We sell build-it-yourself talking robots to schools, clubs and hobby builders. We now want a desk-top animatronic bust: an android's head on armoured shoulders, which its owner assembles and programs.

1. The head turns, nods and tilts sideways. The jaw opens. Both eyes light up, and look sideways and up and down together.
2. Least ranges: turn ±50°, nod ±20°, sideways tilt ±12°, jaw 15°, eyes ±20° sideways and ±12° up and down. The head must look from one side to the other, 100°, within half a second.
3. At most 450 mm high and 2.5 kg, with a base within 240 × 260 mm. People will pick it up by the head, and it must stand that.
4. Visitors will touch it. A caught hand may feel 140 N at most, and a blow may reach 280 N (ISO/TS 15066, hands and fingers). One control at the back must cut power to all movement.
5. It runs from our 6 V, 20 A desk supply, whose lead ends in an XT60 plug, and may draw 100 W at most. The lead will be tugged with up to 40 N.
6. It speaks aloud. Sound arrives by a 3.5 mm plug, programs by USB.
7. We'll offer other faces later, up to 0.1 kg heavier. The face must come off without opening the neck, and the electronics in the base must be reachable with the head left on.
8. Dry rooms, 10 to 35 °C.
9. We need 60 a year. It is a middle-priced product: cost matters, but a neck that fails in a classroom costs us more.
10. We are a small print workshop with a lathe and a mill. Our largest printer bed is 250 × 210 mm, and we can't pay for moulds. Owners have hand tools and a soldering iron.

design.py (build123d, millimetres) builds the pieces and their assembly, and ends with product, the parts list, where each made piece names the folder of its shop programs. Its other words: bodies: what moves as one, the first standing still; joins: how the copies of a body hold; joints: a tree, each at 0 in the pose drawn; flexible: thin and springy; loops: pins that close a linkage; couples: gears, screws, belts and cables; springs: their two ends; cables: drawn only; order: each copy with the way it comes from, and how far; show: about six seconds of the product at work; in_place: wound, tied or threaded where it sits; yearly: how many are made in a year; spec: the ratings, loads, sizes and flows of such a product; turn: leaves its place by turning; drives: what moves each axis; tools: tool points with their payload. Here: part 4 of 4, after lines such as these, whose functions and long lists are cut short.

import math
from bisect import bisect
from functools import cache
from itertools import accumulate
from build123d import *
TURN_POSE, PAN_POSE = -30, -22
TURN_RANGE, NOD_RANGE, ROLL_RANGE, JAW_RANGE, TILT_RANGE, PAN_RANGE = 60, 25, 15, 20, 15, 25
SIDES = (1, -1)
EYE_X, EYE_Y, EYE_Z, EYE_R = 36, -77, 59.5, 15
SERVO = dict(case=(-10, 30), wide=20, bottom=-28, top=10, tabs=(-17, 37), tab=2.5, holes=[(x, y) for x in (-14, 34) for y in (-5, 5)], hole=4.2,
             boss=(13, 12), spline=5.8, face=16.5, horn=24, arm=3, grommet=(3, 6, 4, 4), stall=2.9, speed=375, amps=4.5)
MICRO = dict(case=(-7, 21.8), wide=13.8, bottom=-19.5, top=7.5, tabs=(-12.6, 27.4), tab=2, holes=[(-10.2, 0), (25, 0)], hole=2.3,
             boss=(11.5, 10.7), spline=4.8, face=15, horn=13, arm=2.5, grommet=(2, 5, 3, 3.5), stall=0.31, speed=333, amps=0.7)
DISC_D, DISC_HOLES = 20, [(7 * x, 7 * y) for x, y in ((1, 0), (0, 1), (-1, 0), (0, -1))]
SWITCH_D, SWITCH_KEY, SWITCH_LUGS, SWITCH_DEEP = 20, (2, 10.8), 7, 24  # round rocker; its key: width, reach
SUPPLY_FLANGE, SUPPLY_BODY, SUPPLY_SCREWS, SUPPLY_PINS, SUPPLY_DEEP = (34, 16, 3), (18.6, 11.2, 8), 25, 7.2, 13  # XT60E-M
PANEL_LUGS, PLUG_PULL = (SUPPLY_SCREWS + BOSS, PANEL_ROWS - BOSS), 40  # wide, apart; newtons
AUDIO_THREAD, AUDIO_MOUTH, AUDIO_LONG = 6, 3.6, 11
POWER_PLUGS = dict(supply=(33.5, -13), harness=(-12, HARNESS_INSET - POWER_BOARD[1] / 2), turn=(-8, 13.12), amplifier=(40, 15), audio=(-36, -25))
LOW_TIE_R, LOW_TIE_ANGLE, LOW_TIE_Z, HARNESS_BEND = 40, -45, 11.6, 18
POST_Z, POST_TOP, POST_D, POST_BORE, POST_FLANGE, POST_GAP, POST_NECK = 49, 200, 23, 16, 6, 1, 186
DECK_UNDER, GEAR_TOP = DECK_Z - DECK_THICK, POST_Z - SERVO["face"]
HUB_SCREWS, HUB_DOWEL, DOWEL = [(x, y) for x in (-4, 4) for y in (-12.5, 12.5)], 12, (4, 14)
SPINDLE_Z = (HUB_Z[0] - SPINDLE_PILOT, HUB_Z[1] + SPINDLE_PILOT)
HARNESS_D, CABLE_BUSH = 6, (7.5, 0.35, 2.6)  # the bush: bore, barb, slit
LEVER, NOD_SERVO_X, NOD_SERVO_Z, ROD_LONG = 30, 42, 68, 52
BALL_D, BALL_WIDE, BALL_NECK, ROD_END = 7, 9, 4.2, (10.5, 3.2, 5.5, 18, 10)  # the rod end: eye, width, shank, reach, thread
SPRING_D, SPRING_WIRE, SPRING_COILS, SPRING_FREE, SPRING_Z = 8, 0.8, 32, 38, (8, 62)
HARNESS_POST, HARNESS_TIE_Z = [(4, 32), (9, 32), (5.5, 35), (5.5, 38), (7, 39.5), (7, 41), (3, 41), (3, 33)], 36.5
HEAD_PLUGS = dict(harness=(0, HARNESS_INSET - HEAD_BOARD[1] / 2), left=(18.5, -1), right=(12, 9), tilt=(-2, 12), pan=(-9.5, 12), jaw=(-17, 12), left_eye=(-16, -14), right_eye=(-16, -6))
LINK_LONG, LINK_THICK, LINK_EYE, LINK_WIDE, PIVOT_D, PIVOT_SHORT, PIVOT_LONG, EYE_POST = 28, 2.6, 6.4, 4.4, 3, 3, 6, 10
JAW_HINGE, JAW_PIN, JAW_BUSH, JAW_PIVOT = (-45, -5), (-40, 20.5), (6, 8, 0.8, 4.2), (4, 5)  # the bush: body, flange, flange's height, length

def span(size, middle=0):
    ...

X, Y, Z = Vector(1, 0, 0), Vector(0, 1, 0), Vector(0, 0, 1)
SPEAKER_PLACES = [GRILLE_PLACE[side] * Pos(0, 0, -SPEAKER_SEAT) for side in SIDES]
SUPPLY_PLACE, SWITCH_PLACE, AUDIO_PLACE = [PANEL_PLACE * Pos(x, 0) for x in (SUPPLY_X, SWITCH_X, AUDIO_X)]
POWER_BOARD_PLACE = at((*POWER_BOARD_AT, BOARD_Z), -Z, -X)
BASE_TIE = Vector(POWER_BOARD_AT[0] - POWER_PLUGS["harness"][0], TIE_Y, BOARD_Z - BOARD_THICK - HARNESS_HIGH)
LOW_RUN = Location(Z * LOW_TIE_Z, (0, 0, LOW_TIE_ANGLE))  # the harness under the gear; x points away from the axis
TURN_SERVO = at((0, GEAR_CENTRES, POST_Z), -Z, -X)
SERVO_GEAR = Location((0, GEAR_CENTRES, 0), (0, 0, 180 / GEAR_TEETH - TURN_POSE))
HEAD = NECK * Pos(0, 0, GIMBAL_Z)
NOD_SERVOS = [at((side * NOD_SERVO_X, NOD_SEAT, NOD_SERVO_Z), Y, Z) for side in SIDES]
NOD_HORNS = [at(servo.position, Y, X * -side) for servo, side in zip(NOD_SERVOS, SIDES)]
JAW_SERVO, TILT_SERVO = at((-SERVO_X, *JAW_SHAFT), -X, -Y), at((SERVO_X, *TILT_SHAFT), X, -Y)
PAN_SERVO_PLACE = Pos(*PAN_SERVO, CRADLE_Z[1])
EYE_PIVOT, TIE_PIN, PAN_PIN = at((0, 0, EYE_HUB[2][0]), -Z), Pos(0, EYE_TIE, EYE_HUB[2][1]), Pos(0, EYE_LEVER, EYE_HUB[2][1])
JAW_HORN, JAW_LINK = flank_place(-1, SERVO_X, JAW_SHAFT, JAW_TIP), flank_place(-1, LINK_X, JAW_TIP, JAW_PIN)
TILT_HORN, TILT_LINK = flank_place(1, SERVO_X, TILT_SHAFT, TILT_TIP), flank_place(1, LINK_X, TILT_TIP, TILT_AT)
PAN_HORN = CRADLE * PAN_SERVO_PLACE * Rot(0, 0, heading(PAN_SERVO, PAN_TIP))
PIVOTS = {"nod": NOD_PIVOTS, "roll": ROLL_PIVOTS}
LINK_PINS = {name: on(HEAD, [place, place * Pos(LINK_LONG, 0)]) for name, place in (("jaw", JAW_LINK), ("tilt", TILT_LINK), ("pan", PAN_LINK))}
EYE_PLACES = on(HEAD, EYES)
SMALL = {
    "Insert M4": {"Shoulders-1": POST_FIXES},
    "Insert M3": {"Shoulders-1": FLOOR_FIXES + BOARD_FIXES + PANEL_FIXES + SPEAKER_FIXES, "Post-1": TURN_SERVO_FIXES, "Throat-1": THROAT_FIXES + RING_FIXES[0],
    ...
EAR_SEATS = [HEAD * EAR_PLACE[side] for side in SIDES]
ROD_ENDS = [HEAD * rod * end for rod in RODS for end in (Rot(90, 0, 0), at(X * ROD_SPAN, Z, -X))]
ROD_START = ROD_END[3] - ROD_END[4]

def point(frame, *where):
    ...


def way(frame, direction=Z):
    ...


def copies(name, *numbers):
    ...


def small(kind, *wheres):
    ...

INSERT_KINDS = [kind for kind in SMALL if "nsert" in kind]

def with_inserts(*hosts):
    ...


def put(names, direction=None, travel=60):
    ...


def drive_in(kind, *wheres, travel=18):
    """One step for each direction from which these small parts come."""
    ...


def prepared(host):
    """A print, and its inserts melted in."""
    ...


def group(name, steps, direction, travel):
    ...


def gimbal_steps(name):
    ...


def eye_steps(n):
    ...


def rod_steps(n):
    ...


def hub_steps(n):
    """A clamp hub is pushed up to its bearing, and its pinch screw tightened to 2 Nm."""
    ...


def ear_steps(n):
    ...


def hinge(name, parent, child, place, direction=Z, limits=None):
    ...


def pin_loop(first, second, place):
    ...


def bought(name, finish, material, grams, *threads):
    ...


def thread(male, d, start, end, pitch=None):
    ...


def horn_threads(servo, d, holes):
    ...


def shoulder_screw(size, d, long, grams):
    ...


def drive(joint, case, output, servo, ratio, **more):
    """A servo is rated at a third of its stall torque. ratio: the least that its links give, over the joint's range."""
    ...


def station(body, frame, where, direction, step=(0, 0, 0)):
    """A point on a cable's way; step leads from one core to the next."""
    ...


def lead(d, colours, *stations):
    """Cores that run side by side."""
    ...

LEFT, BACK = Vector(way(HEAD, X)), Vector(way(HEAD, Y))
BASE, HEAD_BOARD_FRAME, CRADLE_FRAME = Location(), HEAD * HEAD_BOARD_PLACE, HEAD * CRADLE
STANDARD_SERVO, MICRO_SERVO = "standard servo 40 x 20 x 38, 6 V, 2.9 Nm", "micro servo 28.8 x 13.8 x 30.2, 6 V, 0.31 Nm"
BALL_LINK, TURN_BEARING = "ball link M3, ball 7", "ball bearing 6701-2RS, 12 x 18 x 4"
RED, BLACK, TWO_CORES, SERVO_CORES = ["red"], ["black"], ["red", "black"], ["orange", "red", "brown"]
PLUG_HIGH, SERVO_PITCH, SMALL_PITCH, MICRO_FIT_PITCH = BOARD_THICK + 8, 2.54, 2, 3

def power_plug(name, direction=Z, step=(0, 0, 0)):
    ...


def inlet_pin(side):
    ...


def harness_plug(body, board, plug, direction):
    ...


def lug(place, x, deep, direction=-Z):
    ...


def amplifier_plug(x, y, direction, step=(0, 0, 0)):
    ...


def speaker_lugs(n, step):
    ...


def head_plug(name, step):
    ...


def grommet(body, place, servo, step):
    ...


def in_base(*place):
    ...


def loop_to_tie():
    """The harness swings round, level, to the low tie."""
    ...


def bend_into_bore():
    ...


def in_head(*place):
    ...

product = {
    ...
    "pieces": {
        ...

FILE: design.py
        "Neck servo disc": bought(STANDARD_SERVO, "aluminium", "aluminium 6061-T6", 5, *horn_threads(SERVO, 3, DISC_HOLES)),
        "Neck servo arm": bought(STANDARD_SERVO, "aluminium", "aluminium 6061-T6", 5, *horn_threads(SERVO, 3, [(SERVO["horn"], 0)])),
        "Micro servo": bought(MICRO_SERVO, "black plastic", "PA6-GF30", 18),
        "Micro servo arm": bought(MICRO_SERVO, "aluminium", "aluminium 6061-T6", 2, *horn_threads(MICRO, 2, [(MICRO["horn"], 0)])),
        "Link ball": bought(BALL_LINK, "brass", "brass C360", 1.2),
        "Rod end": bought(BALL_LINK, "black plastic", "PA6", 0.6, thread(False, 3, (ROD_END[3], 0, 0), (ROD_START - 1, 0, 0))),
        "Neck rod": {"bought": f"ROD M3x{ROD_LONG}"},
        "Lock nut": {"bought": "ISO4032 M3"}, "Lever nut": {"bought": "ISO10511 M3"},
        "Turn bearing inner": bought(TURN_BEARING, "steel", "bearing steel 100Cr6", 1.3), "Turn bearing outer": bought(TURN_BEARING, "steel", "bearing steel 100Cr6", 1.8),
        "Gimbal bearing inner": {"bought": "BEARING 623"}, "Gimbal bearing outer": {"bought": "BEARING 623"},
        "Spacer": bought("spacer 3.1 x 5 x 2", "stainless steel", "stainless steel 304", 0.2),
        "Cable tie": {**bought("cable tie 2.5 x 100", "black plastic", "PA6", 0.1), "flexible": True},
        "Speaker": bought("loudspeaker 40 mm, 8 ohm, 3 W", "black plastic", "steel DC01", 38),
        "Amplifier": bought("stereo amplifier module 2 x 3 W, 5 to 12 V", "blue plastic", "FR4", 8),
        "Supply socket": bought("keyed DC panel socket XT60E-M, 30 A", "yellow plastic", "PA6", 7), "Supply socket nut": {"bought": "ISO4032 M3"},
        "Audio jack": bought("stereo panel jack 3.5 mm, M6 x 0.5", "nickel", "brass C360", 2, thread(True, AUDIO_THREAD, (0, 0, 0), (0, 0, -AUDIO_LONG), 0.5)),
        "Audio jack nut": bought("panel nut M6 x 0.5", "nickel", "brass C360", 0.4, thread(False, AUDIO_THREAD, (0, 0, 0), (0, 0, -2), 0.5)),
        "Power switch": bought("round rocker switch 20 mm, 12 V DC, 20 A", "black plastic", "PA6", 6),
        "Eye LED": {"bought": "LED 5", "finish": "#19cfff plastic"}, "Magnet": {"bought": "MAGNET 10x3"}, "Foot": {"bought": "FOOT 12x3"},
        "Insert M4": {"bought": "INSERT M4x6"}, "Insert M3": {"bought": "INSERT M3x5"}, "Short insert M3": {"bought": "INSERT M3x4"}, "Insert M2": {"bought": "INSERT M2x4"},

        # Cap screws are of class 12.9. The screws in the cross, the hubs, the disc and the servo arms have a nylon locking patch.
        **{kind: {"bought": f"{norm} {kind.split()[-1]}"} for kind in SMALL for start, norm in (("Button", "ISO7380"), ("Cap", "ISO4762"), ("Countersunk", "ISO10642")) if kind.startswith(start)},
        "Dowel": {"bought": f"ISO2338 {DOWEL[0]}x{DOWEL[1]}"},
        "Jaw pivot": shoulder_screw(3, *JAW_PIVOT, 1.1), "Tilt pivot": shoulder_screw(2, PIVOT_D, PIVOT_LONG, 0.7), "Eye pivot": shoulder_screw(2, PIVOT_D, EYE_POST, 0.9),
        "Link pin": shoulder_screw(2, PIVOT_D, PIVOT_SHORT, 0.5)},
    "bodies": {
        "base": ["Shoulders-1", "Floor plate-1"],
        "servo gear": ["Neck servo disc-1", "Servo gear-1", *small("Cap screw M3x14", "gear")],
        "neck": ["Spindle gear-1", "Yoke-1", "Spindle-1", *[name for kind in ("Clamp hub", "Dowel", "Cap screw M4x16", "Turn bearing inner") for name in copies(kind, 1, 2)],
                 *small("Cap screw M3x20", "spindle gear"), *small("Button screw M3x12", "yoke"), *small("Gimbal bearing outer", "nod"),
                 *copies("Link ball", 1, 3), "Cap screw M3x60-1", "Lever nut-1", "Balance spring-1"],
        "cross": ["Cross-1", "Cable bush-1", *[name for kind in ("Spacer", "Gimbal bearing inner", "Cap screw M3x12") for name in small(kind, *PIVOTS)]],
        "head": [*with_inserts("Fork-1", "Head core-1", "Jaw bracket-1", "Eye frame-1"), *small("Gimbal bearing outer", "roll"), *copies("Neck servo", 2, 3), *copies("Micro servo", 1, 2), "Head board-1",
                 *small("Jaw pivot", "jaw"), *small("Dowel", "eye frame"), "Cable tie-2", "Left cheek-1", "Right cheek-1", "Face-1", "Skull-1", *copies("Ear ring", 1, 2), *copies("Ear cap", 1, 2), *copies("Magnet", 1, 2, 3, 4),
                 *small("Button screw M3x6", "head board", "cheeks"), *small("Button screw M3x8", "neck servos", "fork", "bracket", "eye frame"), *small("Cap screw M2x6", "side servos"),
                 *small("Countersunk screw M3x8", "face"), *small("Countersunk screw M3x16", "ears")],
        **{f"{side} arm": [f"Neck servo arm-{n}", f"Link ball-{2 * n}", *small("Cap screw M3x12", f"{side} arm")] for n, side in ((1, "left"), (2, "right"))},
        **{f"{side} rod": [f"Neck rod-{n}", *copies("Rod end", 2 * n - 1, 2 * n), *copies("Lock nut", 2 * n - 1, 2 * n)] for n, side in ((1, "left"), (2, "right"))},
        "jaw": [*with_inserts("Jaw carrier-1"), "Jaw-1", *small("Button screw M3x8", "jaw"), *copies("Jaw bush", 1, 2), *small("Link pin", "jaw lever")],
        "cradle": [*with_inserts("Eye cradle-1"), "Micro servo-3", *small("Cap screw M2x6", "pan servo"), *small("Tilt pivot", "tilt"), *small("Link pin", "tilt lever")],
        "left eye": [*with_inserts("Eye hub-1"), "Eye LED-1", "Eyeball-1", "Iris-1", *small("Eye pivot", "left"), *small("Link pin", "left")],
        "right eye": [*with_inserts("Eye hub-2"), "Eye LED-2", "Eyeball-2", "Iris-2", *small("Eye pivot", "right"), *small("Link pin", "right", "pan lever")],
        "tie bar": ["Tie bar-1"],
        **{f"{name} arm": [f"Micro servo arm-{n}", *small("Link pin", f"{name} arm")] for n, name in enumerate(LINK_PINS, 1)},
        **{f"{name} link": [f"Link-{n}"] for n, name in enumerate(LINK_PINS, 1)}},
    "joins": [
        *[[name, host, "press"] for kind in INSERT_KINDS for host in SMALL[kind] for name in small(kind, host)],  # melted in, and held by their knurls
        *[[name, "Floor plate-1", "glue"] for name in copies("Foot", 1, 2, 3, 4)],
        ["Left grille-1", "Shoulders-1", "glue"], ["Right grille-1", "Shoulders-1", "glue"], ["Power switch-1", "Rear panel-1", "snap"], ["Cable bush-1", "Cross-1", "snap"],
        ["Cable tie-1", "Shoulders-1", "tie"], ["Cable tie-2", "Head core-1", "tie"], ["Cable tie-3", "Shoulders-1", "tie"],
        *[join for n in (1, 2) for join in ([f"Clamp hub-{n}", "Spindle-1", "clamp"], [f"Dowel-{n}", f"Clamp hub-{n}", "press"])],
        *[[name, "Eye frame-1", "press"] for name in small("Dowel", "eye frame")],
        # Bearings and bushes also lie against a shoulder, and the next piece shuts them in.
        *[[name, "Post-1", "press"] for name in copies("Turn bearing outer", 1, 2)], *[[name, "Spindle-1", "press"] for name in copies("Turn bearing inner", 1, 2)],
        *[[name, host, "press"] for pivot, host in (("nod", "Yoke-1"), ("roll", "Fork-1")) for name in small("Gimbal bearing outer", pivot)],
        *[join for n in (1, 2) for join in ([f"Jaw bush-{n}", "Jaw carrier-1", "press"], [f"Eyeball-{n}", f"Eye hub-{n}", "glue"], [f"Iris-{n}", f"Eyeball-{n}", "glue"],
                                            [f"Magnet-{2 * n - 1}", f"Ear ring-{n}", "glue"], [f"Magnet-{2 * n}", f"Ear cap-{n}", "glue"], [f"Magnet-{2 * n}", f"Magnet-{2 * n - 1}", "magnet"])]],
    "joints": [
        hinge("turn", "base", "neck", HEAD, Z, (-TURN_RANGE - TURN_POSE, TURN_RANGE - TURN_POSE)),
        hinge("turn servo", "base", "servo gear", SERVO_GEAR * Pos(0, 0, GEAR_TOP)),
        hinge("nod", "neck", "cross", HEAD, X, span(2 * NOD_RANGE)),
        hinge("roll", "cross", "head", HEAD, Y, span(2 * ROLL_RANGE)),
        *[hinge(f"{side} servo", "head", f"{side} arm", HEAD * place) for side, place in zip(("left", "right"), NOD_HORNS)],
        *[{"name": f"{side} ball", "type": "ball", "on": f"{side} arm", "moves": f"{side} rod", "at": point(place, 0, 0, 0), "axis": [0, 0, 1]} for side, place in zip(("left", "right"), ROD_ENDS[1::2])],
        hinge("jaw", "head", "jaw", HEAD * Pos(0, *JAW_HINGE), X, (0, JAW_RANGE)),
        hinge("eye tilt", "head", "cradle", CRADLE_FRAME, X, span(2 * TILT_RANGE)),
        hinge("eye pan", "cradle", "right eye", EYE_PLACES[1], Z, span(2 * PAN_RANGE, -PAN_POSE)),
        hinge("left eye pan", "cradle", "left eye", EYE_PLACES[0]),
        hinge("tie pin", "right eye", "tie bar", EYE_PLACES[1] * TIE_PIN),
        *[hinge(f"{name} servo", parent, f"{name} arm", HEAD * place) for name, parent, place in (("jaw", "head", JAW_HORN), ("tilt", "head", TILT_HORN), ("pan", "cradle", PAN_HORN))],
        *[hinge(f"{name} pin", f"{name} arm", f"{name} link", places[0]) for name, places in LINK_PINS.items()]],
    "loops": [
        *[{"type": "ball", "between": [f"{side} rod", "neck"], "at": point(place, 0, 0, 0), "axis": [0, 0, 1]} for side, place in zip(("left", "right"), ROD_ENDS[::2])],
        *[pin_loop(f"{name} link", body, LINK_PINS[name][1]) for name, body in (("jaw", "jaw"), ("tilt", "cradle"), ("pan", "right eye"))],
        pin_loop("tie bar", "left eye", EYE_PLACES[0] * TIE_PIN)],
    "couples": [{"follows": "turn servo", "drive": "turn", "ratio": -1, "between": ["Servo gear-1", "Spindle gear-1"]}],
    "springs": [{"copy": "Balance spring-1", "from": ["neck", point(HEAD, 0, LEVER, SPRING_Z[0])], "to": ["head", point(HEAD, 0, LEVER, SPRING_Z[1])]}],
    # The standard servos have their peak only for a start: over 1.6 A, 36% of stall, the power board's cut-out switches all servos off, 11 ms after a dead stop.
    # So the nod presses with 2.8 Nm at most, 111 N at the nape and 71 N under the chin, and then goes slack; a blow at full speed stays under 280 N.
    # Nod and roll share the two neck servos: their figures hold for both at once, and either alone has twice the torque.
    "drives": [
        drive("turn", "Neck servo-1", "Neck servo disc-1", SERVO, 1),
        drive("nod", "Neck servo-2", "Neck servo arm-1", SERVO, 1.2, **{"with": "roll"}),
        drive("roll", "Neck servo-3", "Neck servo arm-2", SERVO, 0.9, **{"with": "nod"}),
        drive("jaw", "Micro servo-1", "Micro servo arm-1", MICRO, 1.85),
        drive("eye tilt", "Micro servo-2", "Micro servo arm-2", MICRO, 1.4),
        drive("eye pan", "Micro servo-3", "Micro servo arm-3", MICRO, 1.4)],
    "tools": [{"on": "Face-1", "at": point(HEAD, 0, EYE_Y, EYE_Z), "payload_kg": 0}],  # it carries only its own head
    # Rails: 6 V, 20 A from a desk supply that shuts down on a short, by the keyed socket, the rocker switch (the stop: it cuts all six servos), 2.5 mm2 cores and a reverse guard.
    #        With every servo at stall and the sound at full, the bust draws 16.2 A. Five branches, each behind its own resettable fuse on the power board:
    #        turn servo, left neck servo, right neck servo (4.5 A at stall each); the three micro servos (0.7 A each) and the eyes; the amplifier (0.5 A) and the regulator.
    #        The four servo branches lie behind one MOSFET, which latches off when a standard servo passes the cut-out's current; pin D9 reads, sets and clears that latch.
    #        Each micro servo has a further fuse on the head board, of 0.25 A, which its stall current opens.
    #        5 V, 0.5 A from that regulator, for the controller and the cut-out; a diode before it keeps USB power off the servos. The ground is common.
    # Turn servo: pin D8, by its own lead to the power board. Its 120 degrees take pulses of 0.7 to 2.3 ms.
    # Left and right neck servos: D6, D4. Jaw, tilt and pan servos: D3, D7, D5. By the harness to the head board, then by their own leads.
    # The three standard servos' leads are 0.5 mm2 and end in Micro-Fit plugs (5 A a contact). Each servo senses its own angle; none has a brake.
    # Eye LEDs (20 mA each): pin D2 and a MOSFET on the power board, by the harness, a resistor each on the head board, and two cores each.
    # Harness: three rails and three returns of 0.5 mm2, each on a contact of its own, and 6 x 0.14 mm2, in a sleeve; up the spindle and through the cross, tied at both ends and beside the gear.
    # Its contacts go into the upper plug once it has passed the fork.
    # Sound: from the jack to the amplifier and on to the two speakers; also to pin A6, for the jaw to follow.
    "cables": [
        *lead(3.2, RED, lug(SUPPLY_PLACE, SUPPLY_PINS / 2, SUPPLY_DEEP), in_base((-18, 115, 18), (-0.4, -1, -0.7)), in_base((-33, 99, 13), -X),
              in_base((-44.5, 106, 21), (-0.3, 1, 0.9)), lug(SWITCH_PLACE, SWITCH_LUGS / 2, SWITCH_DEEP, Z)),
        *lead(3.2, RED, lug(SWITCH_PLACE, -SWITCH_LUGS / 2, SWITCH_DEEP), in_base((-52.5, 101, 29), (0, -1, 0.25)), inlet_pin(-1)),
        *lead(3.2, BLACK, lug(SUPPLY_PLACE, -SUPPLY_PINS / 2, SUPPLY_DEEP), in_base((-31, 114, 29), (-1, -1, 0.25)), in_base((-39.5, 101.5, 33), (-0.1, -1, 0.2)), inlet_pin(1)),
        *lead(HARNESS_D, BLACK, harness_plug("base", POWER_BOARD_PLACE, POWER_PLUGS["harness"], -Y), in_base(BASE_TIE, -Y), in_base(BASE_TIE - Y * 6, -Y), in_base((47, 12, 23), (0.7, -0.9, -0.55)),
              *loop_to_tie(), station("base", LOW_RUN, X * LOW_TIE_R, -X), *bend_into_bore(),
              station("neck", BASE, (0, 0, POST_Z), Z), station("neck", BASE, (0, 0, SPINDLE_Z[1]), Z),
              station("cross", HEAD, (0, 0, 0), Z), in_head((0, 0, HARNESS_TIE_Z), Z), harness_plug("head", HEAD_BOARD_FRAME, HEAD_PLUGS["harness"], Y)),
        *lead(1.6, SERVO_CORES, power_plug("turn", Z, MICRO_FIT_PITCH * X), in_base((24, 98, 14), -Y, -2 * X), in_base((19, 66, 36), Z, -2 * X), in_base((22, 56, 68), (0, -1, 0.7), -2 * X),
              grommet("base", TURN_SERVO, SERVO, -1.8 * Y)),
        *lead(1.3, TWO_CORES, power_plug("amplifier", Z, SMALL_PITCH * X), in_base((-20, 105, 23), (0, -1, -0.1), -2 * X), in_base((-32, 72, 18), (-1, -1, 0), (-1.4, 1.4, 0)), amplifier_plug(4, 9, -Z, -2.5 * Y)),
        *lead(2.6, BLACK, lug(AUDIO_PLACE, -1, AUDIO_LONG + 4), in_base((8, 96, 13), (-0.5, -1, 0)), in_base((-30, 58, 13), (-1, -0.4, 0)), amplifier_plug(-4, 9, -Z)),
        *lead(1.6, BLACK, lug(AUDIO_PLACE, 1, AUDIO_LONG + 4), in_base((27, 118.5, 21), (1, -0.1, -0.3)), in_base((53, 92, 17), (0.3, -1, 0)), power_plug("audio", -Z)),
        *lead(1.3, TWO_CORES, amplifier_plug(4, -9, Z, 2.5 * Y), in_base((-70, 70, 22), (-0.5, 1, 0), (2, 1, 0)), in_base((-73, 84, 40), Z, 2.5 * X), in_base((-56, 94, 52), X, -2.5 * Y),
              in_base((44, 62, 52), (1, -0.4, 0), -2.5 * Y), speaker_lugs(0, -2.5 * X)),
        *lead(1.3, TWO_CORES, amplifier_plug(-4, -9, Z, 2.5 * Y), in_base((-64, 41, 22), -Y, 2.5 * X), in_base((-64, 30, 38), Z, 2.5 * X), speaker_lugs(1, 2.5 * X)),
        *lead(1.6, SERVO_CORES, head_plug("left", MICRO_FIT_PITCH * X), in_head((19, -27, 70), -Z, 2 * X), in_head((31, -19, 44), (1, 0.5, 0), 2 * Z), grommet("head", HEAD * NOD_SERVOS[0], SERVO, -1.8 * Y)),
        *lead(1.6, SERVO_CORES, head_plug("right", MICRO_FIT_PITCH * X), in_head((6, -33, 84), (-0.7, 0, -1), 2 * X), in_head((-31, -19, 44), (-1, 0.5, 0), -2 * Z), grommet("head", HEAD * NOD_SERVOS[1], SERVO, -1.8 * Y)),
        *lead(1.1, SERVO_CORES, head_plug("tilt", SERVO_PITCH * Y), in_head((2, -24, 80), -Z, -2 * Y), in_head((17, -24, 38), -Z, -2 * Y), grommet("head", HEAD * TILT_SERVO, MICRO, 1.3 * Y)),
        *lead(1.1, SERVO_CORES, head_plug("jaw", SERVO_PITCH * Y), in_head((-24, -22, 80), -Z, -2 * Y), in_head((-19, -2.5, 38), -Z, -1.3 * Y), grommet("head", HEAD * JAW_SERVO, MICRO, 1.3 * Y)),
        *lead(1.1, SERVO_CORES, head_plug("pan", SERVO_PITCH * Y), in_head((-14, -42, 84), (-0.4, -0.3, -1), -2 * Y), station("cradle", CRADLE_FRAME, (-27, 34, -8), -Z, -1.3 * Y),
              grommet("cradle", CRADLE_FRAME * PAN_SERVO_PLACE, MICRO, -1.3 * Y)),
        *[core for side, name, place in zip(SIDES, ("left", "right"), EYE_PLACES) for core in lead(
            0.9, TWO_CORES, head_plug(name + "_eye", -SMALL_PITCH * Y), in_head((side * 28, -36, 60), (side * 0.6, -1, -0.3), -2 * Z),
            station(name + " eye", place, (0, 14, -1), -Y, 2.2 * X), station(name + " eye", place, (0, 1.5, 0), -Y, 2.54 * X))]],
    # The rear panel is wired on the bench, and it and the speakers have leads with plugs. All plugs in the base go in from below, before the floor plate.
    # Service: with that plate's six screws out and the harness untied, the boards, both gears and the turn servo come out downward, and neck and head stay as they are.
    # The ear caps pull off; behind them are the screws of the skull, and under the skull those of the face. Unplugged and unscrewed, the head lifts off the fork.
    "order": [
        {"group": "base", "steps": [
            *prepared("Shoulders-1"), *[put(f"Speaker-{n}", way(place), 30) for n, place in enumerate(SPEAKER_PLACES, 1)], *drive_in("Button screw M3x6", "speakers"),
            put("Left grille-1", way(SPEAKER_PLACES[0]), 15), put("Right grille-1", way(SPEAKER_PLACES[1]), 15),
            put("Collar-1", Z, 80), *group("throat", prepared("Throat-1"), Z, 100), *drive_in("Cap screw M3x12", "throat", travel=100),
            *group("post", [
                *prepared("Post-1"), put(["Turn bearing inner-2", "Turn bearing outer-2"], Z, 15), put("Spindle-1", -Z, 180), put(["Turn bearing inner-1", "Turn bearing outer-1"], -Z, 30),
                *hub_steps(1), put("Spindle gear-1", -Z, 30), *drive_in("Cap screw M3x20", "spindle gear", travel=30),
                put(["Neck servo-1", "Neck servo disc-1"], Y, 30), *drive_in("Button screw M3x8", "turn servo"), put("Servo gear-1", -Z, 30), *drive_in("Cap screw M3x14", "gear")], -Z, 220),
            *drive_in("Button screw M4x12", "post", travel=90), put(["Power board-1", "Amplifier-1"], -Z, 50), *drive_in("Button screw M3x6", "boards", travel=50),
            *group("panel", [put("Rear panel-1"), put(["Supply socket-1", "Audio jack-1", "Power switch-1"], Y, 30), put("Audio jack nut-1", -Y, 20),
                             *drive_in("Button screw M3x12", "supply"), *drive_in("Supply socket nut", "supply")], Y, 30),
            *drive_in("Button screw M3x8", "panel"), {**put(copies("Cable tie", 1, 3)), "in_place": "tied"},
            *group("floor", [put("Floor plate-1"), put(copies("Foot", 1, 2, 3, 4), -Z, 10)], -Z, 20), *drive_in("Button screw M3x8", "floor")]},
        put("@base"),
        *group("lower ring", prepared("Lower neck ring-1"), Z, 70), *drive_in("Button screw M3x8", "lower ring", travel=40),
        *hub_steps(2), put("Upper neck ring-1", Z, 40), *drive_in("Button screw M3x8", "upper ring", travel=30), put("Yoke-1", Z, 20), *drive_in("Button screw M3x12", "yoke", travel=40),
        *group("fork", [*prepared("Fork-1"), *group("cross", [put("Cross-1"), put("Cable bush-1", Z, 15)], -Z, 20), *gimbal_steps("roll")], Z, 25), *gimbal_steps("nod"),
        *group("core", [
            *prepared("Head core-1"), put(["Micro servo-1", "Micro servo arm-1"], Z, 90), put(["Micro servo-2", "Micro servo arm-2"], Z, 90), *drive_in("Cap screw M2x6", "side servos"),
            put(["Neck servo-2", "Neck servo arm-1"], LEFT, 50), put(["Neck servo-3", "Neck servo arm-2"], -LEFT, 50), *drive_in("Button screw M3x8", "neck servos"),
            put(["Left cheek-1", "Right cheek-1"], -Z, 20), *drive_in("Button screw M3x6", "cheeks"), *group("bracket", prepared("Jaw bracket-1"), -Z, 50), *drive_in("Button screw M3x8", "bracket"),
            *group("carrier", [*prepared("Jaw carrier-1"), put("Jaw bush-1", -LEFT, 8), put("Jaw bush-2", LEFT, 8)], -Z, 50),
            *drive_in("Jaw pivot", "jaw"), put("Link-1", -LEFT, 15), *drive_in("Link pin", "jaw arm", "jaw lever"), put("Jaw-1", -Z, 45), *drive_in("Button screw M3x8", "jaw")], Z, 90),
        *drive_in("Button screw M3x8", "fork", travel=100), put("Head board-1", -BACK, 30), *drive_in("Button screw M3x6", "head board"), {**put("Cable tie-2"), "in_place": "tied"},
        put("Balance spring-1", LEFT, 70), *rod_steps(1), *rod_steps(2), *drive_in("Cap screw M3x60", "levers", travel=65), *drive_in("Lever nut", "levers"), *drive_in("Cap screw M3x12", "left arm", "right arm"),
        *group("eyes", [
            *prepared("Eye frame-1"), *drive_in("Dowel", "eye frame"), *group("cradle", [*prepared("Eye cradle-1"), put(["Micro servo-3", "Micro servo arm-3"], BACK, 30), *drive_in("Cap screw M2x6", "pan servo")], Z, 30),
            *drive_in("Tilt pivot", "tilt"), *eye_steps(1), *eye_steps(2), *drive_in("Eye pivot", "left", "right"),
            put(["Tie bar-1", "Link-3"], Z, 15), *drive_in("Link pin", "left", "right", "pan arm", "pan lever")], Z, 90),
        *drive_in("Button screw M3x8", "eye frame"), put("Link-2", LEFT, 15), *drive_in("Link pin", "tilt arm", "tilt lever"),
        put("Face-1", -BACK, 110), *drive_in("Countersunk screw M3x8", "face"), put("Skull-1", BACK, 120),
        *[step for n, place in enumerate(EAR_SEATS, 1) for step in (put(f"Ear ring-{n}", way(place), 15), put(f"Magnet-{2 * n - 1}", way(place), 10))],
        *drive_in("Countersunk screw M3x16", "ears"), *ear_steps(1), *ear_steps(2)],
    "show": [
        {"light": True, "seconds": 0.4},
        {"move": {"turn": 30, "eye pan": 22}, "seconds": 0.9},
        {"move": {"jaw": 16, "nod": -8}, "seconds": 0.4}, {"move": {"jaw": 2}, "seconds": 0.3}, {"move": {"jaw": 12}, "seconds": 0.3},
        {"move": {"jaw": 0, "nod": 14, "eye tilt": -12}, "seconds": 0.7},
        {"move": {"turn": 70, "nod": -10, "eye pan": 45, "eye tilt": 0}, "seconds": 1},
        {"move": {"roll": 12, "jaw": 14, "eye tilt": 10}, "seconds": 0.6},
        {"move": {"turn": 30, "roll": -10, "nod": 0, "jaw": 0, "eye pan": 10}, "seconds": 0.8},
        {"move": {"turn": 0, "roll": 0, "eye pan": 0, "eye tilt": 0}, "seconds": 0.8}],
    "spec": {"grams": 2200, "volts": 6, "watts": 100,
             "loads": [{"on": "Supply socket-1", "newtons": PLUG_PULL, "way": [0, 1, 0], "at": point(SUPPLY_PLACE, 0, 0, 0)}]},
}
